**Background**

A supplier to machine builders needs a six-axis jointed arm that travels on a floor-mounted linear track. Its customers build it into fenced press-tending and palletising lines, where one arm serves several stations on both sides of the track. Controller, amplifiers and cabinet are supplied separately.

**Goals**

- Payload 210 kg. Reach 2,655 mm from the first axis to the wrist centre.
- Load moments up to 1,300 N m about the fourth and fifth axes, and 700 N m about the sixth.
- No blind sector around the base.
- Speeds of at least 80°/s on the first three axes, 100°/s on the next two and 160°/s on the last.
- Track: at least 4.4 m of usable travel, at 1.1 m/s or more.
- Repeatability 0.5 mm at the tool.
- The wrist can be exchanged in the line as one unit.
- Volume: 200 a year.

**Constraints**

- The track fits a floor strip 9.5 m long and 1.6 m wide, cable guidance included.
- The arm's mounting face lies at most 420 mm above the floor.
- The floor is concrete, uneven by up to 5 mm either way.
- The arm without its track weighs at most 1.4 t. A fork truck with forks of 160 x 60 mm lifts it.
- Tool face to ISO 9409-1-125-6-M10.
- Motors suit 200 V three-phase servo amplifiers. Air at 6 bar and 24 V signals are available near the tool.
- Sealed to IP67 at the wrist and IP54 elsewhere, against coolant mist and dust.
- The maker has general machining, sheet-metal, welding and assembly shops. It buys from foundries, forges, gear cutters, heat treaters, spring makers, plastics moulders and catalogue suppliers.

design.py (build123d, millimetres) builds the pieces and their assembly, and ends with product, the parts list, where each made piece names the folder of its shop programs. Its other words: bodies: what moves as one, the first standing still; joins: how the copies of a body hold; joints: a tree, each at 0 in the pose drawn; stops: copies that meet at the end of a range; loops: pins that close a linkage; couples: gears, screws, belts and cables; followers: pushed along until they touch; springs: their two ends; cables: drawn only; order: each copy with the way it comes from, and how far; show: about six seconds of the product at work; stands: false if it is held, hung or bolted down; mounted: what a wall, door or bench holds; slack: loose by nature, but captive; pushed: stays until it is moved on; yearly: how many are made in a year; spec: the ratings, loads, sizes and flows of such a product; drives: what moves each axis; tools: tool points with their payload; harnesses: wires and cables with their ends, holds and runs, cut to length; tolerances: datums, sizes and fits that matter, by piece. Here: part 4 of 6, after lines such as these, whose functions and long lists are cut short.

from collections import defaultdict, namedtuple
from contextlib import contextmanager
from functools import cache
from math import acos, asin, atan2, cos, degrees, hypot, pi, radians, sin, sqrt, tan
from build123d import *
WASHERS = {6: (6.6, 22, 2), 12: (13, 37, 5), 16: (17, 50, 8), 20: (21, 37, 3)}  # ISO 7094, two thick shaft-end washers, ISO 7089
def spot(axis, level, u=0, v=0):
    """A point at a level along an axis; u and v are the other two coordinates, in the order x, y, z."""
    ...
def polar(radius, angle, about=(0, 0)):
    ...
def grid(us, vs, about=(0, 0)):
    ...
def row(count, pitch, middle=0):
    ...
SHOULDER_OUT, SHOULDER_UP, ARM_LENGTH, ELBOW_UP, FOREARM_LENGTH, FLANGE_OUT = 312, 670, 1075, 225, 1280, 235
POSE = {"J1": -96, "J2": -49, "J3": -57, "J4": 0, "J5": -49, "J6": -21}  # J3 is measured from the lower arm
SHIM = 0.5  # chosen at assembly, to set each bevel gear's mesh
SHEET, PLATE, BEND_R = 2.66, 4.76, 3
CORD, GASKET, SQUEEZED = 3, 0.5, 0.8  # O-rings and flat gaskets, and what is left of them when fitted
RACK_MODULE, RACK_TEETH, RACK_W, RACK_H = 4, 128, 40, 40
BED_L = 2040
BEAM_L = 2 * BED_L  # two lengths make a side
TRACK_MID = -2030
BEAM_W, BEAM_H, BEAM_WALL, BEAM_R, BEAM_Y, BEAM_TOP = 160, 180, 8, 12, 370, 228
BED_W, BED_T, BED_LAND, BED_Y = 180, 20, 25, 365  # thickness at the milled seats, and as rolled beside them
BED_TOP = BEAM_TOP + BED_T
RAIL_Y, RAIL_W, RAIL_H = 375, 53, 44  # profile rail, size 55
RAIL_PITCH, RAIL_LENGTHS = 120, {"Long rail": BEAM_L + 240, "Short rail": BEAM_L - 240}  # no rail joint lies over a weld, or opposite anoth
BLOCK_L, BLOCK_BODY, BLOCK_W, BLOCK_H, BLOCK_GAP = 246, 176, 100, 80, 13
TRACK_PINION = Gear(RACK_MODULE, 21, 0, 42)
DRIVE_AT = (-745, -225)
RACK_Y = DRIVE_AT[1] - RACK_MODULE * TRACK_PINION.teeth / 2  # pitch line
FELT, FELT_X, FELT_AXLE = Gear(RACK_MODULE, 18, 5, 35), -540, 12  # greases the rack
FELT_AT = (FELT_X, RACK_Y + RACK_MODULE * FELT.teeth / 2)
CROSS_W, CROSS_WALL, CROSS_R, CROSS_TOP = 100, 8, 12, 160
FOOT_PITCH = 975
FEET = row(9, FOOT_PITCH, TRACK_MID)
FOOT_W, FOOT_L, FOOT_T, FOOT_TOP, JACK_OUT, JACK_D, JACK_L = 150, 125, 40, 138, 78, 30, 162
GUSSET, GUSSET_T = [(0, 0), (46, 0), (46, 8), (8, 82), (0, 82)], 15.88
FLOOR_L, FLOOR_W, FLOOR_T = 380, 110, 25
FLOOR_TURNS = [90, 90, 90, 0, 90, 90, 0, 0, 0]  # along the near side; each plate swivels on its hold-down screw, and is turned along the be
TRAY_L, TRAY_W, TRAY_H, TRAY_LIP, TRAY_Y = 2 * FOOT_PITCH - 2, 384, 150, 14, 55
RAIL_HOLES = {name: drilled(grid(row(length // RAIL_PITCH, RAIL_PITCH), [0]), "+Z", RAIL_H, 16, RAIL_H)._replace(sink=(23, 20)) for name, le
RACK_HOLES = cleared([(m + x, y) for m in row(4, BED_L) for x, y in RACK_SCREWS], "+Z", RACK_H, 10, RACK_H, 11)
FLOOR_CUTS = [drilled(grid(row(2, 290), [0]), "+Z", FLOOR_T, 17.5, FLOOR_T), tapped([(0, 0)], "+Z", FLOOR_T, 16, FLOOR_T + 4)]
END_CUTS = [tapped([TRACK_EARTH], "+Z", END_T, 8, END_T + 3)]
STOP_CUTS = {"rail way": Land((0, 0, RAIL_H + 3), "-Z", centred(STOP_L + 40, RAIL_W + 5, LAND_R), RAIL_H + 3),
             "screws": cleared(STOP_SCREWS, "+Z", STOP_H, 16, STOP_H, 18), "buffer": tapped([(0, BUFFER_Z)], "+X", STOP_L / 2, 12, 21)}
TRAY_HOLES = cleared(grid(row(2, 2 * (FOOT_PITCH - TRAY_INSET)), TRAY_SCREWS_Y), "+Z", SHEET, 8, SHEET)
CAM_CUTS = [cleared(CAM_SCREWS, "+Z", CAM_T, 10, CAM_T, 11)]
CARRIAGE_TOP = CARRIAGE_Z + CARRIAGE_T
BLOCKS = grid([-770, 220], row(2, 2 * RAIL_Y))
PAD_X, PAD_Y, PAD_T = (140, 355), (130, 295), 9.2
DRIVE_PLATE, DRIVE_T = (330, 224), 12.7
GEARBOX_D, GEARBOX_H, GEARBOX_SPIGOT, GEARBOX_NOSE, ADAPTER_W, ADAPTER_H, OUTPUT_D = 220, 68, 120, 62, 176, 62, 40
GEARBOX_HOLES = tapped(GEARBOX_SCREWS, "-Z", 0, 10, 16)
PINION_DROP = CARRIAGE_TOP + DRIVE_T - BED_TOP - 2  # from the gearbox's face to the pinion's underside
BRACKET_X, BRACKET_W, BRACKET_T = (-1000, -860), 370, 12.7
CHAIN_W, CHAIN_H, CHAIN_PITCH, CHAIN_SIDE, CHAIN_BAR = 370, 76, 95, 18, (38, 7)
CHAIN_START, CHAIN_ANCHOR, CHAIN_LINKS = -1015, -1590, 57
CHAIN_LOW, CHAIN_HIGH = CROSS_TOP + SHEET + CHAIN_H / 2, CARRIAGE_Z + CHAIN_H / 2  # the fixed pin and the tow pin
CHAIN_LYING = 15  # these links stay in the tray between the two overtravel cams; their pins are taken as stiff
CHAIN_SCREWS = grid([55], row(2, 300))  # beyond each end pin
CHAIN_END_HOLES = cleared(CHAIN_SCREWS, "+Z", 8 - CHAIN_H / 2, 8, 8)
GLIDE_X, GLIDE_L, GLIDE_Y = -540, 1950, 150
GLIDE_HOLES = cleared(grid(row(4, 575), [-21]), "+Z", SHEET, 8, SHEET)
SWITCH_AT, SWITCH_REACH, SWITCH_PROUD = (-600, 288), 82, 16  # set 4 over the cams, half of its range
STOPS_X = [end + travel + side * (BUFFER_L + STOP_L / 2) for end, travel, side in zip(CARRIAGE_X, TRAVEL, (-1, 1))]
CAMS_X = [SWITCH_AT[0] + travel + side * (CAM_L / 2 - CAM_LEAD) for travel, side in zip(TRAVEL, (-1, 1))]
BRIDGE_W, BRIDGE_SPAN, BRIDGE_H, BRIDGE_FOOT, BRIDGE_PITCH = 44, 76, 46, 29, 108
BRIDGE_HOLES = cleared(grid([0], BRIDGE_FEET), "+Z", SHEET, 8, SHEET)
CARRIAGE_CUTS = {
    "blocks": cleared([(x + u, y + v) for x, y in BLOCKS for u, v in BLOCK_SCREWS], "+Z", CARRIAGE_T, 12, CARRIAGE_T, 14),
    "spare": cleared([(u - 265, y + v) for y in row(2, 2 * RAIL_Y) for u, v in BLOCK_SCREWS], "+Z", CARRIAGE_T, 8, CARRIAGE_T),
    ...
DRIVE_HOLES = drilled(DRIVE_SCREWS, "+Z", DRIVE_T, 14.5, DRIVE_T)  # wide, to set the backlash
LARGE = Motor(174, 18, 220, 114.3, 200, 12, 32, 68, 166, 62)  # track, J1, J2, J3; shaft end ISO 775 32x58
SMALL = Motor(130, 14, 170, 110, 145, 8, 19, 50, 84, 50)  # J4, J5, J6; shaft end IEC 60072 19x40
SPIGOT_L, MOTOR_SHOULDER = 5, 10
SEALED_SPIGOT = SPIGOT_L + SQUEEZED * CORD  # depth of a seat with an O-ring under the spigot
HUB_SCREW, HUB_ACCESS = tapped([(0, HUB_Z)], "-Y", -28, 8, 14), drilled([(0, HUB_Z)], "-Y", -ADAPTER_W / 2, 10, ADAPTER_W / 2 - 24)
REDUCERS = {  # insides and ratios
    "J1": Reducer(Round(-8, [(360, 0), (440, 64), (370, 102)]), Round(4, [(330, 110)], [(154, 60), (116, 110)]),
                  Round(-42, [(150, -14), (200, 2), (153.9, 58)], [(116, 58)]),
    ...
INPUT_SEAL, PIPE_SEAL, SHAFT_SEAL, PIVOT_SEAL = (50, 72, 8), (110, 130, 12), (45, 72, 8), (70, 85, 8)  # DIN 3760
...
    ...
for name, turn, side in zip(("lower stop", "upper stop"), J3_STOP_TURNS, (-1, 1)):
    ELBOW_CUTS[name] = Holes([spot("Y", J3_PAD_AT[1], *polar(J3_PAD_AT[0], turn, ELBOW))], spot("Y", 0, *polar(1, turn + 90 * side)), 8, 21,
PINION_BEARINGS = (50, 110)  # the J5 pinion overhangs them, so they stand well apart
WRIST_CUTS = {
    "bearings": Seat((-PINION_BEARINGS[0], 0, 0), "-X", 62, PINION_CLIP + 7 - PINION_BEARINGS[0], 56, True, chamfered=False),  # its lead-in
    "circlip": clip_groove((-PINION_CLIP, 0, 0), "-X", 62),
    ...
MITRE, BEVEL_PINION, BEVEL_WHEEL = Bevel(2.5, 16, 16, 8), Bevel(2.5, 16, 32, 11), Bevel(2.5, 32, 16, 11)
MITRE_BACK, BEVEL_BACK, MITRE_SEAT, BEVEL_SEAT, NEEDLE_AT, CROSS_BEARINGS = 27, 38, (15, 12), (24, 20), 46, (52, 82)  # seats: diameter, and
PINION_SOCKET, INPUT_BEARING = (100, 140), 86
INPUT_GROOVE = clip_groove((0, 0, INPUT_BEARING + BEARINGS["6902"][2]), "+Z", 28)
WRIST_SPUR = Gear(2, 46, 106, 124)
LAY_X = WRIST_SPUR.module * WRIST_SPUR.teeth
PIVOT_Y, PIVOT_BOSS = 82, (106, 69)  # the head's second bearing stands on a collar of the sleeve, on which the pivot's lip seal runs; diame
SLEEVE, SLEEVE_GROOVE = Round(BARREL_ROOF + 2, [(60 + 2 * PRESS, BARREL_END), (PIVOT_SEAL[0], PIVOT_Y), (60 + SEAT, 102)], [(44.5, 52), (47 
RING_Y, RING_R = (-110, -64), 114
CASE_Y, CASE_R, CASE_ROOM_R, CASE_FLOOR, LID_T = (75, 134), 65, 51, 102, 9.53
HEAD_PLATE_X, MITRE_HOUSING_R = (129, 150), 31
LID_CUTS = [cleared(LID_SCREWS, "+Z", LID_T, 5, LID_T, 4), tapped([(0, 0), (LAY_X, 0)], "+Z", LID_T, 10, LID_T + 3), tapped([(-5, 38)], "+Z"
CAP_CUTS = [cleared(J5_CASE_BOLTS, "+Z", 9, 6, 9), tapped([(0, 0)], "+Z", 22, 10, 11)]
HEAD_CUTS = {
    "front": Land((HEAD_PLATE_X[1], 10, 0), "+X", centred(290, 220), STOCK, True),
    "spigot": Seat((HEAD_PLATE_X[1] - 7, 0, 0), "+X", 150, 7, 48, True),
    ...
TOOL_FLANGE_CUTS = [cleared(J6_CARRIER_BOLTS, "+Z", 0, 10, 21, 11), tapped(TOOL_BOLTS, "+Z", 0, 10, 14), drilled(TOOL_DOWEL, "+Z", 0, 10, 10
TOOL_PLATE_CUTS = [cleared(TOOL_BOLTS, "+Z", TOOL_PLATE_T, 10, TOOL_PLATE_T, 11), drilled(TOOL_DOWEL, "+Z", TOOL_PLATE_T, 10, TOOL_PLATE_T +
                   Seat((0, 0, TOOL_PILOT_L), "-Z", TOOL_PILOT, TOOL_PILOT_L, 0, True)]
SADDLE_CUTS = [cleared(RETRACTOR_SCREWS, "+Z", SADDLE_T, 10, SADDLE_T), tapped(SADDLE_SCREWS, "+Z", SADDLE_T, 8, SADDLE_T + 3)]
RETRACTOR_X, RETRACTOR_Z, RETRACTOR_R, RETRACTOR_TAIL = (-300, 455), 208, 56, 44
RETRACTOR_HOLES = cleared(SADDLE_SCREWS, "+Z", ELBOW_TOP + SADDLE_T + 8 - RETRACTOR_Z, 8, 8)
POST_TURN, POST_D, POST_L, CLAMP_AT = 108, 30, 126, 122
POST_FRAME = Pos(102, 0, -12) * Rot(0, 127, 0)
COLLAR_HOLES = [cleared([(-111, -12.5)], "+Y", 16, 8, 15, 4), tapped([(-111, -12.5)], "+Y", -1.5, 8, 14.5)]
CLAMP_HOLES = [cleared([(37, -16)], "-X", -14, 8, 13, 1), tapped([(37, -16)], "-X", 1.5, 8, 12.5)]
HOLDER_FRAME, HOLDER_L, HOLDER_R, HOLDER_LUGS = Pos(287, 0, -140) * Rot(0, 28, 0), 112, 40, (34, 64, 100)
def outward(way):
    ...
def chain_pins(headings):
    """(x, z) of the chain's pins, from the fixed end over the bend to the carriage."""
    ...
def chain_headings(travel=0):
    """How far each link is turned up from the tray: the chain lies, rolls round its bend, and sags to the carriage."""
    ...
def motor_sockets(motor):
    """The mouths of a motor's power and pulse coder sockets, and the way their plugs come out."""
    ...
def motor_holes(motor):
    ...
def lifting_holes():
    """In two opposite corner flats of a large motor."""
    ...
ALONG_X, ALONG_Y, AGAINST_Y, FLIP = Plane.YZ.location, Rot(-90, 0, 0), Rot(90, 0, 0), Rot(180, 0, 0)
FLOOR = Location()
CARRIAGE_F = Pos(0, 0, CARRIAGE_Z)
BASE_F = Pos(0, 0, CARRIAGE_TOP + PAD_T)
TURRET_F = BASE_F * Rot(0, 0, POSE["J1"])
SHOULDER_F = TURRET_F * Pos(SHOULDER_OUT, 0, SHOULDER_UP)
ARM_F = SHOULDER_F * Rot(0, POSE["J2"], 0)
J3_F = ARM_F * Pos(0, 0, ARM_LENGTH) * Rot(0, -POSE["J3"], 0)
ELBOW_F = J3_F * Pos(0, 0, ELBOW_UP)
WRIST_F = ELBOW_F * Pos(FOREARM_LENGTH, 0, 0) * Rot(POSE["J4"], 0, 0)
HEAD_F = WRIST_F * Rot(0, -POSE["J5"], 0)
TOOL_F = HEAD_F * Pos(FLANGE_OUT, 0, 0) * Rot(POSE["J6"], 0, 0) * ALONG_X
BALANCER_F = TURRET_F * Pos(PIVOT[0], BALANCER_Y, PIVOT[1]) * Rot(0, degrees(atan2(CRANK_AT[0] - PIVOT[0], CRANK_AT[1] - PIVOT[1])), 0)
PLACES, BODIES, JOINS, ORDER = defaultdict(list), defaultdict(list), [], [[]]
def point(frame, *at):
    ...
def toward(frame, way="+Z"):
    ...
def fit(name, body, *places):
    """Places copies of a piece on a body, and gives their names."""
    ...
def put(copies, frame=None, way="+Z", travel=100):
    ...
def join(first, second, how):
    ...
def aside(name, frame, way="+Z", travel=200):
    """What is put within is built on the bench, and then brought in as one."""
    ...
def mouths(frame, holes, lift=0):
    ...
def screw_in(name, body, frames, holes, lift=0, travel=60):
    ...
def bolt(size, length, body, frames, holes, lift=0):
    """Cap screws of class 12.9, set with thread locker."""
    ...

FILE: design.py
def bolt_from_side(size, length, body, frame, holes, lift=0, across=None, kind="Screw"):
    """Screws that something stands over: each comes in sideways, then goes along its hole."""
    way, points = outward(holes.way), [Vector(p) for p in holes.points]
    middle = sum(points, Vector()) / len(points)
    for copy, p in zip(fit(f"{kind} M{size}x{length}", body, *mouths(frame, holes)), points):
        moves = ((lift or length + 2, tuple(way)), (130, tuple(Vector(across) * p.dot(Vector(across)) if across else p - middle)))
        ORDER[-1].append({"put": [copy], "path": [[round(far * v, 3) for v in toward(frame, along)] for far, along in moves]})


def lip_seal(name, body, frame, seat, housing, travel=40):
    """Pressed down to its seat's floor, with the lip toward the grease."""
    join(put(fit(name, body, frame * Plane(seat.at, z_dir=outward(seat.way)).location), frame, seat.way, travel), housing, "press")


def bearing(number, place, inner_body, shaft, outer_body, way, travel=60):
    """Presses a bearing's inner ring on its shaft, and gives the outer ring."""
    inner, outer = fit(f"Bearing {number} inner", inner_body, place), fit(f"Bearing {number} outer", outer_body, place)
    put(inner + outer, place, way, travel)
    join(inner, shaft, "press")
    return outer


MOTORS, BRIDGES = {}, {}


def motor(axis, size, body, place, rotor_place):
    kind = "Large" if size is LARGE else "Small"
    fixed = [c for part in ("stator", "brake", "pulse coder", "flat cap" if axis == "J2" else "coder cap") for c in fit(f"{kind} {part}", body, place)]
    rotor = fit(f"{kind} rotor", axis + " motor", rotor_place)
    put(fixed + rotor)
    MOTORS[axis] = {"size": size, "body": body, "place": place, "stator": fixed[0], "cap": fixed[3], "rotor": rotor[0]}


def motor_seal(axis):
    """The O-ring under a motor's spigot."""
    m = MOTORS[axis]
    o_ring(round(m["size"].spigot) - CORD, m["body"], m["place"] * Pos(0, 0, SEALED_SPIGOT))


def reducer(joint, case, carrier, shaft):
    """Each part is (body, place)."""
    return fit(f"{joint} reducer case", *case) + fit(f"{joint} reducer carrier", *carrier) + fit(f"{joint} reducer input", *shaft)


def o_ring(mean, body, face):
    """An O-ring that seals against a face above it."""
    put(fit(f"O-ring {mean - CORD}", body, face * Pos(0, 0, -SQUEEZED * CORD / 2)), face, "+Z", 20)


def carrier_seal(joint, body, carrier):
    o_ring(CARRIER_RINGS[joint], body, carrier * Pos(0, 0, REDUCERS[joint].carrier.outside[-1][1]))


def diamond_pin(body, place, centre, holder):
    """Pressed in with its lands across the line to the centre that it turns about."""
    aim = (place.inverse() * centre).position
    join(put(fit("Diamond pin", body, place * Rot(0, 0, degrees(atan2(aim.Y, aim.X)))), place, travel=30), holder, "press")


def carrier_dowel(joint, body, carrier):
    diamond_pin(body, mouths(carrier, CARRIER_DOWELS[joint], -12)[0], carrier, [f"{joint} reducer carrier-1"])


def dowel_pair(body, frame, holes, holder):
    first, second = mouths(frame, holes, -13)
    join(put(fit("Dowel", body, first), first, travel=30), holder, "press")
    diamond_pin(body, second, first, holder)


def end_screw(body, place, size=6, length=12):
    """Clamps a gear against its shaft's shoulder."""
    put(fit(f"Washer M{size}", body, place), place, "+Z", 50)
    put(fit(f"Screw M{size}x{length}", body, place * Pos(0, 0, WASHERS[size][2])), place, "+Z", 50 + length)


def bolt_on_washers(size, length, body, frame, holes):
    screw_in(f"Washer M{size}", body, frame, holes, travel=10)
    bolt(size, length, body, frame, holes, WASHERS[size][2])


def circlip(body, frame, groove, travel):
    put(fit(f"Circlip {groove.bore}", body, frame * Plane(groove.at, z_dir=outward(groove.way)).location), frame, groove.way, travel)


def grease_ports(body, frame, inlet, *outlets):
    """A nipple, and the plugs that are taken out while grease is pumped in."""
    for name, holes in (("Grease nipple", inlet), *(("Grease plug", outlet) for outlet in outlets)):
        if holes:
            screw_in(name, body, frame, holes, travel=20)


def bridge(body, place):
    copy = put(fit("Harness bridge", body, place), place, "+Z", 30)
    bolt(8, 16, body, place, BRIDGE_HOLES)
    return copy[0], place


def meshed(first, teeth, second, mate_teeth, contact):
    """The second gear's place, turned until one of its gaps takes the first one's tooth at the point of contact."""
    angles, tangents = [], []
    for place in (first, second):
        at = (place.inverse() * Pos(*contact)).position
        angles.append(degrees(atan2(at.Y, at.X)))
        tangents.append(Vector(toward(place, (-at.Y, at.X, 0))))
    ahead = round(tangents[0].dot(tangents[1])) * angles[0] * teeth / 360 + 0.5
    return second * Rot(0, 0, angles[1] - 360 * ahead / mate_teeth)


# ================================================================ order of assembly: track

SIDES = [Pos(TRACK_MID, 0, 0), Pos(TRACK_MID, 0, 0) * Rot(0, 0, 180)]  # near, far
LENGTHS = [side * Pos(x, 0, 0) for side in SIDES for x in row(2, BEAM_L)]
STATIONS = [side * Pos(x - TRACK_MID, -BEAM_Y - BEAM_W / 2, 0) for side in SIDES for x in FEET]
ENDS = [side * Pos(BEAM_L, 0, 0) * ALONG_X for side in SIDES]
JACKS = [at * Pos(0, -JACK_OUT, 0) for at in STATIONS]

floor_plates = put(fit("Floor plate", "track", *(at * Rot(0, 0, a) for at, a in zip(JACKS, 2 * FLOOR_TURNS))))
with aside("frame", FLOOR, travel=300):  # MAG fillet welds
    beams = fit("Beam", "track", *(at * Pos(0, -BEAM_Y, BEAM_TOP - BEAM_H / 2) for at in LENGTHS))
    members = fit("Cross member", "track", *(Pos(x, 0, CROSS_TOP - CROSS_W / 2) for x in FEET))
    put(beams[:1])
    put(beams[1:2], FLOOR, "+X")
    put(members, FLOOR, "+Y")
    put(beams[2:3], FLOOR, "+Y")
    put(beams[3:], FLOOR, "+Y")
    # The welded frame is stress-relieved; then the seats and holes of all eight beds are cut in one setting, on a gantry mill
    for at, beam, bed in zip(LENGTHS, beams, 2 * ["Rack bed"] + 2 * ["Cam bed"]):
        for x in row(2, BED_L):
            join(put(fit(bed, "track", at * Pos(x, -BED_Y, BEAM_TOP)), FLOOR), [beam], "weld")
    for s, side in enumerate(SIDES):
        pair, stations = beams[2 * s:2 * s + 2], STATIONS[len(FEET) * s:len(FEET) * (s + 1)]
        join(pair[:1], pair[1:], "weld")
        feet = put(fit("Foot", "track", *(at * Pos(0, 0, FOOT_TOP - FOOT_T) for at in stations)), side, "-Y")
        gussets = put(fit("Gusset", "track", *(at * Rot(0, 0, 180) * Pos(-GUSSET_T / 2, 0, FOOT_TOP) * ALONG_X for at in stations)), side, "-Y")
        for k, (foot, gusset, member) in enumerate(zip(feet, gussets, members[::1 - 2 * s])):
            join([foot, gusset, member], [pair[k > len(FEET) // 2]], "weld")
            join([gusset], [foot], "weld")
        join(put(fit("End plate", "track", ENDS[s]), ENDS[s]), [beams[1 + 2 * s], beams[2 - 2 * s]], "weld")
    put(fit("Jack screw", "track", *(at * Pos(0, 0, FLOOR_T) for at in JACKS)), FLOOR, travel=150)
    put(fit("Lock nut", "track", *(at * Pos(0, 0, FOOT_TOP) for at in JACKS)), FLOOR)
bolt(16, 180, "track", JACKS, FLOOR_CUTS[1], JACK_L)

TRAYS = [Pos(x, TRAY_Y, CROSS_TOP) for x in row(4, 2 * FOOT_PITCH, TRACK_MID)]
CAMS = [Pos(x, SWITCH_AT[1], BED_TOP) for x in CAMS_X]
for side in SIDES:
    for (name, length), end in zip(RAIL_LENGTHS.items(), (-1, 1)):
        at = side * Pos(end * (BEAM_L - length / 2), -RAIL_Y, BED_TOP)
        put(fit(name, "track", at), FLOOR)
        bolt(14, 40, "track", at, RAIL_HOLES[name])
RACK_F = Pos(TRACK_MID, RACK_Y, BED_TOP)
put(fit("Rack", "track", RACK_F), FLOOR)
bolt(10, 45, "track", RACK_F, RACK_HOLES)
put(fit("Limit cam", "track", *CAMS), FLOOR)
bolt(10, 30, "track", CAMS, CAM_CUTS[0])
put(fit("Tray", "track", *TRAYS), FLOOR, travel=200)
screw_in("Button screw", "track", TRAYS, TRAY_HOLES)
GLIDES = [Pos(GLIDE_X, TRAY_Y, CROSS_TOP + SHEET) * Rot(0, 0, turn) * Pos(0, GLIDE_Y, 0) for turn in (0, 180)]
put(fit("Glide bar", "track", *GLIDES), FLOOR, travel=200)
bolt(8, 16, "track", GLIDES, GLIDE_HOLES)
put(fit("Nut M8", "track", *(at * FLIP for bar in GLIDES for at in mouths(bar, GLIDE_HOLES, -2 * SHEET))), FLOOR, "-Z", 20)
GUIDES = [Pos(x, y, BED_TOP) for x, y in BLOCKS]
for at in GUIDES:
    put(fit("Guide block", "carriage", at) + fit("Block wipers", "carriage", at), FLOOR, "+X", TRACK_MID + BEAM_L + BLOCK_L - at.position.X)
for stop in (Pos(x, y, BEAM_TOP + BED_LAND) * Rot(0, 0, turn) for y in row(2, 2 * RAIL_Y) for x, turn in zip(STOPS_X, (0, 180))):
    put(fit("Stop block", "track", stop), FLOOR)
    bolt(16, 140, "track", stop, STOP_CUTS["screws"])
    screw_in("Buffer", "track", stop, STOP_CUTS["buffer"], travel=40)
EARTHS = {"track": (bolt(8, 12, "track", ENDS[0], END_CUTS[0])[0], mouths(ENDS[0], END_CUTS[0])[0])}

# ---------------------------------------------------------------- carriage and its drive

FELT_F, FELT_TURN_PER_MM = Pos(*FELT_AT, BED_TOP), 360 / (pi * FELT.module * FELT.teeth)
with aside("carriage", FLOOR):
    carriage = put(fit("Carriage", "carriage", CARRIAGE_F))
    put(fit("Tow bracket", "carriage", CARRIAGE_F * Pos(0, 0, -BRACKET_T)), FLOOR, "-Z")
    bolt(10, 30, "carriage", CARRIAGE_F, CARRIAGE_CUTS["bracket"])
    put(fit("Felt axle", "carriage", FELT_F) + fit("Felt pinion", "felt pinion", FELT_F * Rot(0, 0, (TRACK_MID - FELT_X) * FELT_TURN_PER_MM - 90)), FLOOR, "-Z", 40)
    grease_ports("carriage", CARRIAGE_F, CARRIAGE_CUTS["felt pinion"])
bolt(12, 35, "carriage", CARRIAGE_F, CARRIAGE_CUTS["blocks"])
put(fit("Base pad", "carriage", *(Pos(0, 0, CARRIAGE_TOP) * Rot(0, 0, a) * f for a in (0, 180) for f in (FLOOR, Pos(0, 0, PAD_T) * FLIP))), FLOOR)
for name in ("Limit switch", "Switch nut"):
    screw_in(name, "carriage", CARRIAGE_F, CARRIAGE_CUTS["switch"], travel=100)
DRIVE_F = Pos(*DRIVE_AT, CARRIAGE_TOP)
GEARBOX_F = DRIVE_F * Pos(0, 0, DRIVE_T)
TRACK_MOTOR_F = GEARBOX_F * Pos(0, 0, GEARBOX_H + ADAPTER_H) * FLIP
TURN_PER_MM = 360 / (pi * RACK_MODULE * TRACK_PINION.teeth)
OUTPUT_F = GEARBOX_F * Rot(0, 0, (TRACK_MID - DRIVE_AT[0]) * TURN_PER_MM - 90)
with aside("track drive", FLOOR):
    put(fit("Gearbox case", "carriage", GEARBOX_F) + fit("Gearbox adapter", "carriage", GEARBOX_F) + fit("Gearbox input", "track motor", GEARBOX_F)
        + fit("Gearbox output", "track pinion", OUTPUT_F))
    put(fit("Drive plate", "carriage", DRIVE_F), FLOOR, "-Z", 150)
    bolt(10, 25, "carriage", GEARBOX_F, GEARBOX_HOLES, DRIVE_T)
    put(fit("Track pinion", "track pinion", OUTPUT_F * Pos(0, 0, -PINION_DROP)), FLOOR, "-Z")
    end_screw("track pinion", OUTPUT_F * Pos(0, 0, -PINION_DROP) * FLIP, 16, 30)
bolt_on_washers(12, 35, "carriage", DRIVE_F, DRIVE_HOLES)
with aside("track motor", FLOOR):
    motor("track", LARGE, "carriage", TRACK_MOTOR_F, TRACK_MOTOR_F)
bolt(12, 35, "carriage", TRACK_MOTOR_F, motor_holes(LARGE))
screw_in("Set screw M8x10", "track motor", GEARBOX_F, HUB_SCREW, -2, 80)
for hole in lifting_holes():
    screw_in("Eye bolt", "carriage", TRACK_MOTOR_F, hole, travel=20)

# The chain comes as one length. Its links turn on their pins, so that its bend rolls along the tray at half the carriage's speed
FIXED_END, TOW_END = Pos(CHAIN_ANCHOR, TRAY_Y, CHAIN_LOW), Pos(CHAIN_START, TRAY_Y, CHAIN_HIGH)
LINK_F = [Pos(x, TRAY_Y, z) * Rot(0, heading - 180, 0) for (x, z), heading in zip(chain_pins(chain_headings()), chain_headings())]
LINK_BODIES = ["track" if k < CHAIN_LYING else f"chain link {k + 1}" for k in range(CHAIN_LINKS)]
links = [fit(f"Energy chain {'even' if k % 2 else 'odd'} link", body, at)[0] for k, (body, at) in enumerate(zip(LINK_BODIES, LINK_F))]
put(links + [fit("Energy chain bars", body, at)[0] for body, at in zip(LINK_BODIES, LINK_F)]
    + fit("Energy chain fixed end", "track", FIXED_END) + fit("Energy chain tow end", "carriage", TOW_END), FLOOR, travel=700)
bolt(8, 20, "carriage", TOW_END, CHAIN_END_HOLES)
bolt_from_side(8, 25, "track", FIXED_END, CHAIN_END_HOLES, 96, (1, 0, 0))
put(fit("Nut M8", "track", *(FIXED_END * Pos(*at, -CHAIN_H / 2 - SHEET) * FLIP for at in CHAIN_SCREWS)), FLOOR, "-Z", 20)

# ---------------------------------------------------------------- base and J1

J1_CASE_F, J1_CARRIER_F = (f * Pos(0, 0, TURRET_Z) * FLIP for f in (TURRET_F, BASE_F))
PANEL_F = BASE_F * Pos(-BASE_W / 2, 0, PANEL_Z) * Rot(0, 0, 180) * ALONG_X
SOCKETS = {name: PANEL_F * Pos(u, 0, PLATE) for name, u in PANEL_SOCKETS.items()}
BATTERY_F = BASE_F * Pos(0, BASE_W / 2 + BASE_PLAQUE[1], BATTERY_Z) * ALONG_Y
AIR_INLET_F = PANEL_F * Pos(*AIR_INLET, PLATE)
PIPE_F = BASE_F * Pos(0, 0, PIPE_Z)
DOG_F = BASE_F * Pos(DOG_X, 0, DOG_Z) * Rot(DOG_SWING, 0, 0) * ALONG_X
with aside("base", FLOOR):
    base = put(fit("Base", "carriage", BASE_F))
    o_ring(PIPE.outside[0][0] + CORD, "carriage", PIPE_F)
    pipe = put(fit("Cable pipe", "carriage", PIPE_F), FLOOR)
    bolt(6, 16, "carriage", PIPE_F, PIPE_CUTS[0])
    join(put(fit("Grommet 100", "carriage", BASE_F * Pos(BASE_CUTS["roof"].at) * FLIP), FLOOR, "-Z", 20), base, "press")
    put(fit("Stop dog", "stop dog", DOG_F * Pos(0, 0, -DOG_T / 2)), FLOOR, travel=150)
    join(put(fit("Dog axle", "carriage", DOG_F * Pos(0, 0, -DOG_AXLE[1] / 2)), DOG_F), base, "press")
    with aside("J1 reducer", FLOOR, travel=250):
        put(reducer("J1", ("turret", J1_CASE_F), ("carriage", J1_CARRIER_F), ("J1 gear", J1_CASE_F)))
        carrier_seal("J1", "carriage", J1_CARRIER_F)
        o_ring(CASE_RINGS["J1"], "turret", J1_CASE_F * FLIP)
        grease_ports("turret", J1_CASE_F, None, *CASE_PORTS["J1"])
    bolt(16, 60, "carriage", BASE_F, BASE_CUTS["carrier"])
    with aside("connector panel", PANEL_F, travel=60):
        put(fit("Connector panel", "carriage", PANEL_F))
        put(fit("Air coupling", "carriage", AIR_INLET_F), PANEL_F)
        put(fit("Bulkhead nut", "carriage", PANEL_F * Pos(*AIR_INLET) * FLIP), PANEL_F, "-Z")
        put([fit(name, "carriage", at)[0] for name, at in SOCKETS.items()], PANEL_F)
        bolt(4, 8, "carriage", list(SOCKETS.values()), SOCKET_HOLES)
    bolt(6, 12, "carriage", PANEL_F, PANEL_CUTS[0])
    BRIDGES["base"] = bridge("carriage", BASE_F * Pos(BASE_CUTS["bridge land"].at) * FLIP)
bolt_on_washers(20, 80, "carriage", BASE_F, BASE_CUTS["feet"])
CENTRE_GEAR_F = TURRET_F * Pos(0, 0, CENTRE_GEAR_Z)
put(fit("Centre gear", "J1 gear", CENTRE_GEAR_F), FLOOR)
bolt(8, 30, "J1 gear", CENTRE_GEAR_F, CENTRE_GEAR_CUTS[0])
with aside("turret", FLOOR):
    turret = put(fit("Turret", "turret", TURRET_F))
    join(put(fit("Stop pin", "turret", TURRET_F * Pos(-DOG_X, 0, TURRET_Z) * FLIP), FLOOR, "-Z"), turret, "press")
bolt(16, 110, "turret", TURRET_F, TURRET_CUTS["case"])
join(put(fit("Pipe seal", "turret", TURRET_F * Pos(TURRET_CUTS["seal"].at) * Pos(0, 0, PIPE_SEAL[2]) * FLIP), FLOOR, travel=40), turret, "press")
join(put(fit("Grommet 100", "carriage", PIPE_F * Pos(0, 0, PIPE.outside[-1][1])), FLOOR, travel=20), pipe, "press")
grease_ports("turret", TURRET_F, TURRET_CUTS["J1 inlet"], TURRET_CUTS["J2 outlet"])
J1_MOTOR_F = TURRET_F * Pos(*J1_MOTOR_AT, MOTOR_PAD) * Rot(0, 0, 180) * FLIP
J1_ROTOR_F = meshed(CENTRE_GEAR_F, CENTRE_GEAR.teeth, J1_MOTOR_F, J1_PINION.teeth, point(TURRET_F, 0, -CENTRE_GEAR.module * CENTRE_GEAR.teeth / 2, 0))
with aside("J1 motor", FLOOR):
    motor("J1", LARGE, "turret", J1_MOTOR_F, J1_ROTOR_F)
    motor_seal("J1")
    put(fit("J1 pinion", "J1 motor", J1_ROTOR_F), J1_ROTOR_F)
    end_screw("J1 motor", J1_ROTOR_F * Pos(0, 0, J1_PINION_BLANK.inside[0][1]), 12, 25)
bolt(12, 35, "turret", J1_MOTOR_F, motor_holes(LARGE))
BRIDGES["turret"] = bridge("turret", TURRET_F * Pos(*TURRET_BRIDGE, DECK_TOP) * Rot(0, 0, 90))
with aside("cable mast", TURRET_F, "-Y", 30):
    mast = put(fit("Cable mast", "turret", TURRET_F * Pos(0, EAR_FACES["-Y"], 0) * AGAINST_Y))
    for z, turn in ((MAST_LOW, FLOOR), (MAST_TOP, FLIP)):
        at = TURRET_F * Pos(0, EAR_FACES["-Y"] - MAST_T / 2, z) * turn
        join(put(fit("Edge guard", "turret", at), at, "-Z", 20), mast, "clamp")
bolt(10, 25, "turret", TURRET_F, TURRET_CUTS["mast"], MAST_T)
for name in STOPPERS:
    screw_in("Stop pad", "turret", TURRET_F, TURRET_CUTS[name], travel=20)
for side in (1, -1):
    pockets = [TURRET_F * Pos(x, side * SILL_Y[1], POCKET_Z) * Rot(0, 0, 90 - 90 * side) for x in POCKETS_X]
    put(fit("Fork pocket", "turret", *pockets), pockets[0], "+Y")
    bolt(12, 30, "turret", TURRET_F, TURRET_CUTS["pockets" + ("+Y" if side > 0 else "-Y")], POCKET_WALL)


# ---------------------------------------------------------------- J2, balancer and J3

def main_joint(joint, housing, body, case, link_body, carrier, motor_at, case_screw, draw_screw):
    """Seal, reducer and motor of J2 or J3, in their housing; the motor brings the input gear with it."""
    size = REDUCERS[joint]
    join(put(fit("Input seal", body, case * Pos(0, 0, SEAL_DEPTHS[joint])), case), housing, "press")
    with aside(joint + " reducer", case, travel=160):
        put(fit(f"{joint} reducer case", body, case) + fit(f"{joint} reducer carrier", link_body, carrier))
        o_ring(CASE_RINGS[joint], body, case * FLIP)
    bolt(12, case_screw, body, case, size.case_holes)
    with aside(joint + " motor", case, "-Z", 150):
        motor(joint, LARGE, body, case * Pos(0, 0, motor_at[0]) * Rot(0, 0, motor_at[1]), case * Pos(0, 0, motor_at[0]))
        put(fit(f"{joint} reducer input", joint + " motor", case), case)
        put(fit(f"Screw M12x{draw_screw}", joint + " motor", case * Pos(0, 0, size.input.outside[-1][1])), case)
    bolt(12, 35, body, MOTORS[joint]["place"], motor_holes(LARGE))
    carrier_seal(joint, link_body, carrier)


main_joint("J2", turret, "turret", SHOULDER_F * Pos(0, J2_FLOOR, 0) * ALONG_Y, "lower arm", ARM_F * Pos(0, J2_FLOOR, 0) * ALONG_Y, (J2_MOTOR_FACE - J2_FLOOR, 90), 70, 35)
put(fit("Lower arm", "lower arm", ARM_F), ARM_F, "+Y", 400)
bolt(12, 55, "lower arm", ARM_F, ARM_CUTS["J2"])
screw_in("Grease nipple", "lower arm", ARM_F, ARM_CUTS["J2 grease"])
PISTON_F, COVER_F, EYE_F = (BALANCER_F * Pos(0, 0, z) for z in (PISTON_Z, CAN_FRONT, BALANCER_SPAN))
SPRING_SEATS = {name: PISTON_F * Pos(0, 0, k * SPRING_STEP) for k, name in enumerate(SPRINGS)}
with aside("balancer", BALANCER_F, "-Z", 700):
    can = put(fit("Balancer can", "balancer", BALANCER_F))
    for way, turn in (("+Y", ALONG_Y), ("-Y", AGAINST_Y)):
        join(put(fit("Trunnion bush", "balancer", BALANCER_F * Pos(CAN_CUTS["bush" + way].at) * turn), BALANCER_F, way), can, "press")
    for at in mouths(BALANCER_F, CAN_CUTS["jacks"], CAN_JACK[1] - CAN_FLOOR):
        put(fit("Set screw M16x20", "balancer", at), at, travel=30)
    with aside("piston", BALANCER_F, travel=450):
        put(fit("Balancer piston", "balancer rod", PISTON_F))
        put(fit("Balancer rod", "balancer rod", PISTON_F * Pos(0, 0, PISTON.inside[1][1])), BALANCER_F)
        put(fit("Screw M20x60", "balancer rod", PISTON_F * Pos(0, 0, PISTON.inside[0][1]) * FLIP), BALANCER_F, "-Z")
        put(fit("Spring guide", "balancer rod", PISTON_F), BALANCER_F, travel=600)
        for holes in GUIDE_CUTS.values():
            bolt(6, 12, "balancer rod", PISTON_F, holes)
    put([fit(name, "balancer", at)[0] for name, at in SPRING_SEATS.items()], BALANCER_F, travel=600)
    with aside("balancer cover", BALANCER_F, travel=250):
        cover = put(fit("Balancer cover", "balancer", COVER_F))
        for name, z in (("Rod bush", 0), ("Rod wiper", ROD_BUSH[2])):
            join(put(fit(name, "balancer", COVER_F * Pos(0, 0, COVER.inside[-2][1] + z)), BALANCER_F), cover, "press")
    bolt(10, 45, "balancer", COVER_F, COVER_CUTS[0])
    put(fit("Rod end", "balancer rod", EYE_F) + fit("Rod end ball", "balancer rod", EYE_F * ALONG_Y), BALANCER_F)

for way, turn in (("+Y", ALONG_Y), ("-Y", AGAINST_Y)):
    at = TURRET_F * Pos(TURRET_CUTS["ear face" + way].at) * turn
    put(fit("Trunnion pin", "turret", at), at, travel=70)
    bolt(8, 20, "turret", at, TRUNNION_CUTS[0])
    grease_ports("turret", at, TRUNNION_CUTS[1])
CRANK_F = ARM_F * Pos(ARM_CUTS["crank face"].at) * ALONG_Y
put(fit("Crank pin", "lower arm", CRANK_F), CRANK_F, travel=130)
bolt(8, 20, "lower arm", CRANK_F, CRANK_PIN_CUTS[0])
grease_ports("lower arm", CRANK_F, CRANK_PIN_CUTS[1])
SHIELD_F = TURRET_F * Pos(0, EAR_FACES["+Y"] + PLATE, 0) * AGAINST_Y
put(fit("Cable shield", "turret", SHIELD_F), TURRET_F, "+Y")
bolt(8, 16, "turret", TURRET_F, TURRET_CUTS["shield"], PLATE)
for name, (z, level) in zip(("arm low", "arm high"), ARM_BRIDGES):
    BRIDGES[name] = bridge("lower arm", ARM_F * Pos(0, level, z) * ALONG_Y * Rot(0, 0, 90))

# The wrist's gears are timed from each reducer back to its motor.
J4_CASE_F, J4_CARRIER_F = ELBOW_F * Pos(FOREARM_END, 0, 0) * ALONG_X, WRIST_F * Pos(FOREARM_END - FOREARM_LENGTH, 0, 0) * ALONG_X
J5_CASE_F, J5_CARRIER_F = (f * Pos(0, RING_Y[0], 0) * ALONG_Y for f in (HEAD_F, WRIST_F))
J6_CASE_F, J6_CARRIER_F = HEAD_F * Pos(HEAD_PLATE_X[1], 0, 0) * ALONG_X, TOOL_F * Pos(0, 0, HEAD_PLATE_X[1] - FLANGE_OUT)
MITRE_R = MITRE.module * MITRE.teeth / 2
OUTPUT_MITRE_F, BEVEL_WHEEL_F = HEAD_F * Pos(LAY_X, 0, 0) * ALONG_X, WRIST_F * AGAINST_Y
LAY_F = meshed(OUTPUT_MITRE_F, MITRE.teeth, HEAD_F * Pos(LAY_X, 0, 0) * ALONG_Y, MITRE.teeth, point(HEAD_F, LAY_X + MITRE_R, MITRE_R, 0))
CROSS_F = meshed(LAY_F, WRIST_SPUR.teeth, WRIST_F * ALONG_Y, WRIST_SPUR.teeth, point(HEAD_F, LAY_X / 2, 0, 0))
INPUT_MITRE_F = meshed(CROSS_F, MITRE.teeth, WRIST_F * ALONG_X * FLIP, MITRE.teeth, point(WRIST_F, -MITRE_R, MITRE_R, 0))
BEVEL_PINION_F = meshed(BEVEL_WHEEL_F, BEVEL_WHEEL.teeth, WRIST_F * ALONG_X * FLIP, BEVEL_PINION.teeth, point(WRIST_F, -2 * MITRE_R, -MITRE_R, 0))
SHAFT_F = {"J4": ELBOW_F * ALONG_X, "J5": BEVEL_PINION_F * FLIP * Pos(0, 0, -FOREARM_LENGTH), "J6": INPUT_MITRE_F * FLIP * Pos(0, 0, -FOREARM_LENGTH)}

with aside("elbow", ELBOW_F, "-Y", 300):
    elbow = put(fit("Elbow housing", "elbow", ELBOW_F))
    main_joint("J3", elbow, "elbow", J3_F * Pos(0, J3_CASE_FACE, 0) * ALONG_Y, "lower arm", ARM_F * Pos(0, J3_CASE_FACE, ARM_LENGTH) * ALONG_Y,
               (J3_MOTOR_FACE - J3_CASE_FACE, 180), 45, 50)
    grease_ports("elbow", ELBOW_F, None, ELBOW_CUTS["J3 outlet"])
    for name in ("lower stop", "upper stop"):
        screw_in("Elbow pad", "elbow", ELBOW_F, ELBOW_CUTS[name], travel=20)
bolt(12, 50, "lower arm", ARM_F, ARM_CUTS["J3"])
screw_in("Grease nipple", "lower arm", ARM_F, ARM_CUTS["J3 grease"])
lip_seal("Shaft seal", "elbow", ELBOW_F, ELBOW_CUTS["seal"], elbow, 120)
with aside("J4 wheel", ELBOW_F, "-X"):
    j4_wheel = put(fit("J4 wheel", "J4 shaft", SHAFT_F["J4"]))
    join(bearing("6012", SHAFT_F["J4"] * Pos(0, 0, WHEEL_BLANKS["J4"].outside[1][1]), "J4 shaft", j4_wheel, "elbow", "+Z"), elbow, "glue")
IDLER_PIN_F = SHAFT_F["J4"] * Pos(*IDLER_AT)
IDLER_F = meshed(SHAFT_F["J4"], WHEELS["J4"].teeth, IDLER_PIN_F, IDLER.teeth, point(ELBOW_F, 0, IDLER_AT[0] / 2, IDLER_AT[1] / 2))
with aside("J4 idler", ELBOW_F, "-X"):
    idler = put(fit("J4 idler", "J4 idler", IDLER_F))
    join(put(fit("Needle bearing", "J4 idler", IDLER_F * Pos(0, 0, IDLER.start + 1)), ELBOW_F, "-X"), idler, "press")
join(put(fit("Idler pin", "elbow", IDLER_PIN_F), ELBOW_F, "-X", 200), elbow, "press")
with aside("J5 wheel", ELBOW_F, "-X"):
    j5_wheel = put(fit("J5 wheel", "J5 shaft", SHAFT_F["J5"]))
    join(bearing("6908", SHAFT_F["J5"] * Pos(0, 0, WHEEL_BLANKS["J4"].start), "J5 shaft", j5_wheel, "J4 shaft", "+Z"), j4_wheel, "glue")
with aside("J6 shaft", ELBOW_F, "-X", 1300):
    put(fit("J6 shaft", "J6 shaft", SHAFT_F["J6"]))
    j6_wheel = put(fit("J6 wheel", "J6 shaft", SHAFT_F["J6"]), ELBOW_F, "-X")
    tail = SHAFT_F["J6"] * Pos(0, 0, WHEEL_BLANKS["J6"].start)
    end_screw("J6 shaft", tail * FLIP)
    tail_bearing = bearing("6805", tail, "J6 shaft", j6_wheel, "elbow", "-Z")
dowel_pair("elbow", ELBOW_F, ELBOW_CUTS["plate dowels"], elbow)
put(fit("Plate gasket", "elbow", ELBOW_F * ALONG_X * Pos(0, 0, (PLATE_FRONT + ELBOW_BACK - GASKET) / 2)), ELBOW_F, "-X")
join(put(fit("Motor plate", "elbow", ELBOW_F), ELBOW_F, "-X"), tail_bearing, "glue")
bolt(8, 30, "elbow", ELBOW_F, MOTOR_PLATE_CUTS["screws"])
grease_ports("elbow", ELBOW_F, MOTOR_PLATE_CUTS["inlet"], MOTOR_PLATE_CUTS["outlet"])
for axis, at in WRIST_MOTORS.items():
    place = ELBOW_F * ALONG_X * Pos(*at, MOTOR_FACE) * Rot(0, 0, SOCKET_TURNS[axis])
    mate = (IDLER_F, IDLER.teeth) if axis == "J4" else (SHAFT_F[axis], WHEELS[axis].teeth)
    spun = meshed(*mate, place, PINIONS[axis].teeth, (mate[0].position + place.position) / 2)
    with aside(axis + " motor", ELBOW_F, "-X", 120):
        motor(axis, SMALL, "elbow", place, spun)
        motor_seal(axis)
        put(fit(axis + " pinion", axis + " motor", spun * Pos(0, 0, MOTOR_SHOULDER)), spun)
        end_screw(axis + " motor", spun * Pos(0, 0, MOTOR_SHOULDER + PINION_BORE_L))
    bolt(8, 25, "elbow", place, motor_holes(SMALL))

# ---------------------------------------------------------------- forearm and wrist

with aside("J5 shaft", ELBOW_F, "+X", 1250):
    tube = put(fit("J5 shaft", "J5 shaft", SHAFT_F["J5"]))
    for seat in STEADY_SEATS:
        join(put(fit("Needle bearing", "J5 shaft", *mouths(SHAFT_F["J5"], seat, -STEADY_DEPTH)), SHAFT_F["J5"], seat.way, STEADY_DEPTH + 10), tube, "press")
put(fit("J4 shaft", "J4 shaft", SHAFT_F["J4"]), ELBOW_F, "+X", 1250)  # its splines pass the seals' lips under a fitting foil
dowel_pair("elbow", ELBOW_F, ELBOW_CUTS["dowels"], elbow)
with aside("forearm", ELBOW_F, "+X", 1050):
    lip_seal("Shaft seal", "elbow", ELBOW_F, FOREARM_CUTS["seal"], put(fit("Forearm", "elbow", ELBOW_F)), 60)
bolt_from_side(12, 50, "elbow", ELBOW_F, FOREARM_CUTS["bolts"], kind="Washer screw")
with aside("J4 reducer", ELBOW_F, "+X", 400):
    put(reducer("J4", ("elbow", J4_CASE_F), ("wrist", J4_CARRIER_F), ("J4 shaft", J4_CASE_F)))
    o_ring(CASE_RINGS["J4"], "elbow", J4_CASE_F * FLIP)
    carrier_dowel("J4", "wrist", J4_CARRIER_F)
bolt(8, 65, "elbow", J4_CASE_F, REDUCERS["J4"].case_holes)
grease_ports("elbow", J4_CASE_F, *CASE_PORTS["J4"])
carrier_seal("J4", "wrist", J4_CARRIER_F)


def shim(bore, body, place, z, way):
    put(fit(f"Shim {bore}", body, place * Pos(0, 0, z)), place, way)


def mitre_gear(body, place, shaft):
    join(put(fit("Mitre gear", body, place), place, "-Z"), shaft, "press")


def pinion_cartridge():
    """The J5 pinion in its bearings, with J6's input shaft inside it."""
    pinion = put(fit("J5 bevel pinion", "J5 shaft", BEVEL_PINION_F))
    join(put(fit("Needle bearing", "J5 shaft", BEVEL_PINION_F * Pos(0, 0, NEEDLE_AT)), BEVEL_PINION_F), pinion, "press")
    shim(40, "J5 shaft", BEVEL_PINION_F, PINION_BEARINGS[0] - SHIM, "+Z")
    bearing("6908", BEVEL_PINION_F * Pos(0, 0, PINION_BEARINGS[0]), "J5 shaft", pinion, "wrist", "+Z", 100)
    put(fit("Pinion spacer", "J5 shaft", BEVEL_PINION_F), BEVEL_PINION_F, "+Z", 100)
    bearing("6908", BEVEL_PINION_F * Pos(0, 0, PINION_BEARINGS[1]), "J5 shaft", pinion, "wrist", "+Z")
    with aside("input shaft", INPUT_MITRE_F, travel=140):
        shaft = put(fit("Input shaft", "J6 shaft", INPUT_MITRE_F))
        shim(15, "J6 shaft", INPUT_MITRE_F, INPUT_BEARING - SHIM, "+Z")
        bearing("6902", INPUT_MITRE_F * Pos(0, 0, INPUT_BEARING), "J6 shaft", shaft, "J5 shaft", "+Z")
    circlip("J5 shaft", BEVEL_PINION_F, INPUT_GROOVE, 60)
    join(put(fit("Spline sleeve", "J6 shaft", INPUT_MITRE_F), INPUT_MITRE_F), shaft, "glue")
    mitre_gear("J6 shaft", INPUT_MITRE_F, shaft)


def cross_shaft(body, place, housing_body, housing):
    """A cross shaft with its bearings and both its gears."""
    with aside(body, WRIST_F, "+Y"):
        shaft = put(fit("Cross shaft", body, place))
        for z, way in zip(CROSS_BEARINGS, ("-Z", "+Z")):
            join(bearing("6204", place * Pos(0, 0, z), body, shaft, housing_body, way), housing, "glue")
        shim(15, body, place, MITRE_BACK, "-Z")
        mitre_gear(body, place, shaft)
    circlip(housing_body, place, SLEEVE_GROOVE, 60)
    join(put(fit("Wrist spur", body, place), WRIST_F, "+Y"), shaft, "press")  # drawn on by a screw in the shaft's end, so no bearing takes the press
    end_screw(body, place * Pos(0, 0, WRIST_SPUR.end))


CAP_F = J5_CASE_F * Pos(0, 0, REDUCERS["J5"].case.start) * FLIP
LID_F = HEAD_F * Pos(0, CASE_Y[1] + SQUEEZED * GASKET, 0) * ALONG_Y
with aside("wrist", ELBOW_F, "+X", 320):  # built, shimmed and run in on the bench, and then slid onto the two splines
    wrist = put(fit("Wrist housing", "wrist", WRIST_F))
    with aside("J5 bevel pinion", WRIST_F, "-X", 300):
        pinion_cartridge()
    circlip("wrist", WRIST_F, WRIST_CUTS["circlip"], 230)
    grease_ports("wrist", WRIST_F, None, WRIST_CUTS["outlet"])
    with aside("wrist head", HEAD_F, "+X", 260):
        head = put(fit("Wrist head", "head", HEAD_F))
        lip_seal("Pivot seal", "head", HEAD_F, HEAD_CUTS["seal"], head, 70)
    with aside("J5 reducer", WRIST_F, "-Y"):
        j5_input = put(reducer("J5", ("head", J5_CASE_F), ("wrist", J5_CARRIER_F), ("J5 input", J5_CARRIER_F)))[2:]
        shim(24, "J5 input", BEVEL_WHEEL_F, BEVEL_BACK, "-Z")
        join(put(fit("J5 bevel wheel", "J5 input", BEVEL_WHEEL_F), WRIST_F, "+Y"), j5_input, "press")
        carrier_seal("J5", "wrist", J5_CARRIER_F)
        carrier_dowel("J5", "wrist", J5_CARRIER_F)
    bolt_from_side(10, 40, "wrist", WRIST_F, WRIST_CUTS["J5"], 52, spot("Y", 0, *polar(1, 90 + POSE["J5"])), "Washer screw")
    o_ring(CAP_RING, "head", CAP_F)
    put(fit("J5 cap", "head", CAP_F), CAP_F)
    bolt(6, 25, "head", CAP_F, CAP_CUTS[0])
    grease_ports("head", CAP_F, None, CAP_CUTS[1])
    with aside("pivot", WRIST_F, "+Y"):
        sleeve = put(fit("Pivot sleeve", "wrist", WRIST_F * ALONG_Y))
        join(sleeve, wrist, "press")
        join(bearing("6012", WRIST_F * Pos(0, PIVOT_Y, 0) * ALONG_Y, "wrist", sleeve, "head", "+Z"), head, "glue")
    cross_shaft("cross shaft", CROSS_F, "wrist", sleeve)
    cross_shaft("lay shaft", LAY_F, "head", head)
    put(fit("Cover gasket", "head", LID_F * Pos(0, 0, -(1 + SQUEEZED) * GASKET / 2)), LID_F)
    put(fit("Gear cover", "head", LID_F), LID_F)
    bolt(5, 12, "head", LID_F, LID_CUTS[0])
    grease_ports("head", LID_F, *LID_CUTS[1:])
    with aside("J6 reducer", HEAD_F, "+X"):
        j6_input = put(reducer("J6", ("head", J6_CASE_F), ("flange", J6_CARRIER_F), ("J6 input", J6_CASE_F)))[2:]
        shim(15, "J6 input", OUTPUT_MITRE_F, MITRE_BACK, "-Z")
        mitre_gear("J6 input", OUTPUT_MITRE_F, j6_input)
        screw_in("Centre plug", "flange", J6_CARRIER_F, CENTRE_PORTS["J6"], travel=20)
        o_ring(CASE_RINGS["J6"], "head", J6_CASE_F * FLIP)
        grease_ports("head", J6_CASE_F, None, *CASE_PORTS["J6"])
    bolt(8, 35, "head", J6_CASE_F, REDUCERS["J6"].case_holes)
    tool_flange = put(fit("Tool flange", "flange", TOOL_F), TOOL_F)
    bolt(10, 25, "flange", TOOL_F, TOOL_FLANGE_CUTS[0])
bolt_from_side(10, 35, "wrist", WRIST_F, WRIST_CUTS["J4"], kind="Washer screw")

# ---------------------------------------------------------------- dress pack and guards

COLLAR_F = TOOL_F * Rot(0, 0, POST_TURN)  # beyond 80 degrees of J5, the controller keeps J6 turned so that the hose clamp clears the wrist
CLAMP_F = COLLAR_F * POST_FRAME * Pos(0, 0, CLAMP_AT)
HOLDER_F = COLLAR_F * HOLDER_FRAME
collar = put(fit("Flange collar", "flange", COLLAR_F), TOOL_F, travel=40)
bolt(8, 25, "flange", COLLAR_F, COLLAR_HOLES[0])
join(collar, tool_flange, "clamp")
join(put(fit("Dowel", "flange", *mouths(TOOL_F, TOOL_FLANGE_CUTS[2], -9.5)), TOOL_F), tool_flange, "press")
with aside("adapter plate", TOOL_F, travel=100):
    adapter = put(fit("Adapter plate", "flange", TOOL_F))
    join(put(fit("Centring ring", "flange", TOOL_F), TOOL_F, "-Z"), adapter, "press")
bolt(10, 25, "flange", TOOL_F, TOOL_PLATE_CUTS[0])
clamp = fit("Cross clamp", "flange", CLAMP_F)
put(clamp + fit("Conduit holder", "flange", HOLDER_F), CLAMP_F)
bolt(8, 25, "flange", CLAMP_F, CLAMP_HOLES[0])
join(clamp, collar, "clamp")
SADDLE_F, RETRACTOR_F = ELBOW_F * Pos(0, 0, ELBOW_TOP), ELBOW_F * Pos(0, 0, RETRACTOR_Z)
MOUTH_F = RETRACTOR_F * Pos(RETRACTOR_X[1], 0, 0) * ALONG_X
put(fit("Retractor saddle", "elbow", SADDLE_F), SADDLE_F)
bolt(10, 25, "elbow", SADDLE_F, SADDLE_CUTS[0])
put(fit("Retractor", "elbow", RETRACTOR_F) + fit("Retractor coil", "elbow", MOUTH_F * FLIP) + fit("Retractor nut", "elbow", MOUTH_F)
    + fit("Retractor trumpet", "elbow", MOUTH_F), SADDLE_F)
bolt(8, 16, "elbow", RETRACTOR_F, RETRACTOR_HOLES)
join(put(fit("Grommet 75", "elbow", ELBOW_F * Pos(spot("Y", ELBOW_SIDE, *HARNESS_WAY)) * ALONG_Y), ELBOW_F, "+Y", 20), elbow, "glue")  # the hole stays as cast
BRIDGES["wrist motors"] = bridge("elbow", ELBOW_F * WRIST_BRIDGE.location)
USER_F = [mouths(ELBOW_F, ELBOW_CUTS[name])[0] for name in USER_SOCKETS]
put(fit("Signal socket", "elbow", USER_F[1]), ELBOW_F, "+X", 30)
HOOD_F = ELBOW_F * Pos(SHEET, 0, 0) * Plane(HOOD_AT, x_dir=(0, -1, 0), z_dir=(-1, 0, 0)).location
put(fit("Harness hood", "elbow", HOOD_F), ELBOW_F, "+Y")
hood_screws = bolt(6, 16, "elbow", HOOD_F, HOOD_HOLES)
put(fit("Air coupling", "elbow", USER_F[0]), ELBOW_F, "+X", 30)  # it is pushed onto the hose outside, and swivels on it as it is screwed in
put(fit("Elbow cover", "elbow", ELBOW_F * Pos(0, ELBOW_RIGHT, 0) * AGAINST_Y), ELBOW_F, "-Y", 30)
bolt(6, 16, "elbow", ELBOW_F, ELBOW_CUTS["cover"], SHEET)
put(fit("Cable guard", "lower arm", ARM_F * Pos(0, GUARD_Y + SHEET, 0) * AGAINST_Y), ARM_F, "+Y")
bolt(6, 12, "lower arm", ARM_F, ARM_CUTS["guard"], SHEET)

EARTHS["base"] = bolt(8, 12, "carriage", BASE_F, BASE_CUTS["earth"])[0], mouths(BASE_F, BASE_CUTS["earth"])[0]
put(fit("Battery box", "carriage", BATTERY_F), BATTERY_F)
bolt(6, 12, "carriage", BATTERY_F, BATTERY_HOLES)
BATTERY_LID_F = BATTERY_F * Pos(0, 0, BATTERY_BOX[2])
for k, x in enumerate(CELL_BAYS):
    put(fit("Battery cell", "carriage", BATTERY_LID_F * Pos(x, 0, -CELL_BAY / 2) * Rot(0, 0, 180 * k) * ALONG_Y * Pos(0, 0, -CELL[1] / 2)), BATTERY_F)
put(fit("Battery lid", "carriage", BATTERY_LID_F), BATTERY_F)
bolt(4, 12, "carriage", BATTERY_LID_F, BATTERY_LID_HOLES[0])

# ================================================================ wiring
#
# The controller stands in a cabinet of its own, and the chain's cables leave for it at the track's end.
# Rail       source                                    rating                    reaches
# servo      six-axis amplifier, track amplifier       200 V 3-phase             U, V, W and PE of each motor: 18 A on 6 mm2 (main power socket), 9 A on 2.5 mm2 (wrist power socket)
# brakes     one output an axis, off at a stop         90 V DC, 0.5 A each       the brake contacts of each motor's power plug, by screened pairs to the wrist power socket
# coders     amplifiers' serial inputs                 5 V DC, 0.3 A each        each pulse coder, by screened twisted pairs; the supply is 1.5 mm2 in the chain and 0.75 in the arm, and loses 3%
# back-up    four D cells on the base                  6 V DC, under 1 mA        the arm's pulse coders
#            the track amplifier's own battery         6 V DC, under 1 mA        the track's pulse coder, on pins 5 and 6 of its feedback cable
# sensors    cabinet supply, fused 2 A                 24 V DC                   overtravel switch, user socket and tool cable
# earth      cabinet's earth bar                       10 mm2                    a screw on the base and one on the track, each on a bare spot
# air        shop supply                               6 bar                     user coupling and tool hose
# The stop buttons and the overtravel input open the cabinet's servo contactors, and the brakes close.

ARM_AXES = ("J1", "J2", "J3", "J4", "J5", "J6")
Core = namedtuple("Core", "net colour mm2 amps")
BRAKE_CORES = [Core("BK+", "red", 0.75, 0.5), Core("BK-", "blue", 0.75, 0.5)]
BATTERY_CORES = [Core("BAT+", "pink", 0.25, 0.001), Core("BAT-", "grey", 0.25, 0.001)]
USER_CORES = [Core("+24V", "brown", 0.75, 1.5), Core("0V", "blue", 0.75, 1.5), Core("RI1", "white", 0.25, 0.02), Core("RO1", "black", 0.25, 0.2)]
PAIRS = "2x0.75+2x0.25 twisted-pair screened robot cable, grey", 6.1


# The motors' power plugs, and their contacts for U, V, W, PE and the brake's plus and minus. In the M23 insert the third is the leading earth contact, bonded to the shell
POWER_PLUGS = {LARGE: ("M40 6", ("U", "V", "W", "PE", "+", "-")), SMALL: ("M23 6", (1, 2, 6, 3, 4, 5))}


def power_pins(axis):
    return POWER_PLUGS[MOTORS[axis]["size"]][1]


def phase_cores(axis):
    mm2, amps = (6, 18) if MOTORS[axis]["size"] is LARGE else (2.5, 9)
    return [Core(f"{axis} {net}", colour, mm2, amps) for net, colour in zip("UVW", ("brown", "black", "grey"))] + [Core("PE", "green-yellow", mm2, 0)]


def brake_cores(axis):
    return [core._replace(net=f"{axis} {core.net}") for core in BRAKE_CORES]


def coder_cores(axis, supply=1.5):
    return [Core(f"{axis} 5V", "red", supply, 0.3), Core(f"{axis} 0V", "black", supply, 0.3), Core(f"{axis} RD+", "white", 0.25, 0.02), Core(f"{axis} RD-", "brown", 0.25, 0.02)]


# The contacts of the two power sockets in their order, each as (core, axis, pin of that motor's plug)
MAIN_POWER, WRIST_POWER = ([(core, axis, pin) for axis in axes for core, pin in zip(phase_cores(axis), power_pins(axis))] for axes in (ARM_AXES[:3], ARM_AXES[3:]))
WRIST_POWER += [(core, axis, pin) for axis in ARM_AXES for core, pin in zip(brake_cores(axis), power_pins(axis)[4:])]
FEEDBACK = [core for axis in ARM_AXES for core in coder_cores(axis)] + USER_CORES


def end_on(copy, by, frame, at, out, **more):
    ways = {word: toward(frame, more.pop(word)) for word in ("exit", "row") if word in more}
    return {"on": copy, "by": by, "at": point(frame, *at), "out": toward(frame, out)} | ways | more


def tie(copy, frame, at, along):
    return {"tie": copy, "at": point(frame, *at), "along": toward(frame, along)}


def led(frame, *points):
    return [point(frame, *p) for p in points]


def motor_plugs(axis, exit_way, signal_way=None):
    m = MOTORS[axis]
    power, coder, way = motor_sockets(m["size"])
    return {f"{axis} power": end_on(m["stator"], POWER_PLUGS[m["size"]][0], m["place"], power, way, exit=exit_way, keyed="marked, and cut to length"),
            f"{axis} signal": end_on(m["cap"], "M17 6", m["place"], coder, way, exit=signal_way or exit_way, keyed="marked, and cut to length")}


def cable(kind, d, first, last, cores, first_pin=1, last_pins=None):
    return {"kind": kind, "d": d, "from": first, "to": last,
            "cores": [[core.net, str(first_pin + k), str(last_pins[k] if last_pins else 1 + k), f"{core.colour} {core.mm2} mm2", core.amps] for k, core in enumerate(cores)]}


def hose(first, last, colour="grey"):
    return {"kind": f"PU hose 12x8, {colour}", "d": 12, "from": first, "to": last}


def earth(first, last):
    return cable("1x10 chain cable, green-yellow", 8, first, last, [Core("PE", "green-yellow", 10, 0)])


def socket_back(name, columns, rows, pitch):
    """The terminals behind a panel socket."""
    pins = {str(k + 1): point(SOCKETS[name], u, v, -8) for k, (v, u) in enumerate(grid(row(rows, pitch), row(columns, pitch)))}
    return end_on(name + "-1", "ferrule", SOCKETS[name], (0, 0, -8), "-Z", pins=pins, **ON_BENCH)


def socket_plug(name, poles, amps):
    return end_on(name + "-1", f"heavy-duty {poles}", SOCKETS[name], (0, 0, SOCKET_BODY[2]), "+Z", row="+Y", amps=amps, keyed="coding pins")


BUNDLE_R = {"all": 18.5, "J2 on": 17, "J3 on": 15.5}
OVER_BRIDGE = BRIDGE_H + SHEET
ON_BENCH = {"after": BRIDGES["base"][0]}  # the harness is started in the base before that is bolted down

arm_ends = {"main power": socket_back("Main power socket", 3, 4, 10), "wrist power": socket_back("Wrist power socket", 4, 6, 7), "signal": socket_back("Feedback socket", 4, 7, 5),
            "air in": end_on("Air coupling-1", "fitting", AIR_INLET_F, (0, 0, -11), "-Z", **ON_BENCH),
            "battery": end_on("Battery box-1", "Micro-Fit 2x6", BATTERY_F, (0, 0, 0), "-Z", row="+X"),
            "air out": end_on("Air coupling-2", "fitting", USER_F[0], (0, 0, -11), "-Z"), "user": end_on("Signal socket-1", "solder", USER_F[1], (0, 0, -11), "-Z", row="+X", pitch=4)}
for axis, way in zip(ARM_AXES, ("-Z", "+Y", "+Y", "+X", "+X", "-Y")):
    arm_ends |= motor_plugs(axis, way)
arm_holds = {name: tie(*BRIDGES[name], (0, 0, OVER_BRIDGE + BUNDLE_R[bundle]), "+X") for name, bundle in (("base", "all"), ("turret", "J3 on"))}
arm_holds["base"] |= ON_BENCH
for (name, (x, z)), y, way in zip(MAST_TIES.items(), (EDGE_GUARD_WALL + BUNDLE_R["all"], -MAST_T - EDGE_GUARD_WALL - BUNDLE_R["J2 on"]), ("+Z", "-Z")):
    arm_holds[name] = tie("Cable mast-1", TURRET_F, (x, EAR_FACES["-Y"] + y, z), way)
arm_holds["user branch"] = {"at": point(ELBOW_F, HARNESS_WAY[0], 30, HARNESS_WAY[1] - 16), "along": toward(ELBOW_F, "-Y")}
plain = [["main power", 130, "base"], ["wrist power", 100, "base"], ["signal", 130, "base"], ["air in", 104, "base"], ["user branch", 190, "air out"], ["user branch", 195, "user"]]
tied = [["battery", 505, *led(BASE_F, (-30, 190, 80), (-130, 115, 40), (-235, 80, 22), (-235, 15, 30)), "base"]]
# Every power run outside the base is sleeved. Up J1's axis the fine-stranded wires lie loose and greased in the sleeve, so that each twists by itself; it is tied to the mast with J1 at 0
sleeved = [["base", 800, *led(BASE_F, (-70, 0, 72)), *led(TURRET_F, (0, 0, 170), (0, 0, 370)), "mast up"],
           ["mast up", 300, *led(TURRET_F, (82, -12, 800)), "mast down"], ["mast down", 460, *led(TURRET_F, (125, -55, 560), (62, -10, 455)), "turret"]]
# free length and way of each motor's branch
BRANCHES = {"J1 power": (510, [(-45, -45, 815), (-135, -150, 730)]), "J1 signal": (415, [(-30, -45, 790), (-85, -135, 775)]),
            "J2 power": (320, [(165, -90, 570)]), "J2 signal": (365, [(160, -90, 600), (190, -195, 572)]),
            "J3 power": (300, []), "J3 signal": (250, []), "J4 power": (400, []), "J4 signal": (435, []), "J5 power": (375, [(-60, -220, -65), (-150, -210, -63)]), "J5 signal": (435, [(-60, -212, -105), (-170, -195, -120), (-255, -150, -90)]),
            "J6 power": (410, []), "J6 signal": (575, [(-190, -230, -20), (-300, -170, 20), (-290, -95, 65)])}
motor_runs = []
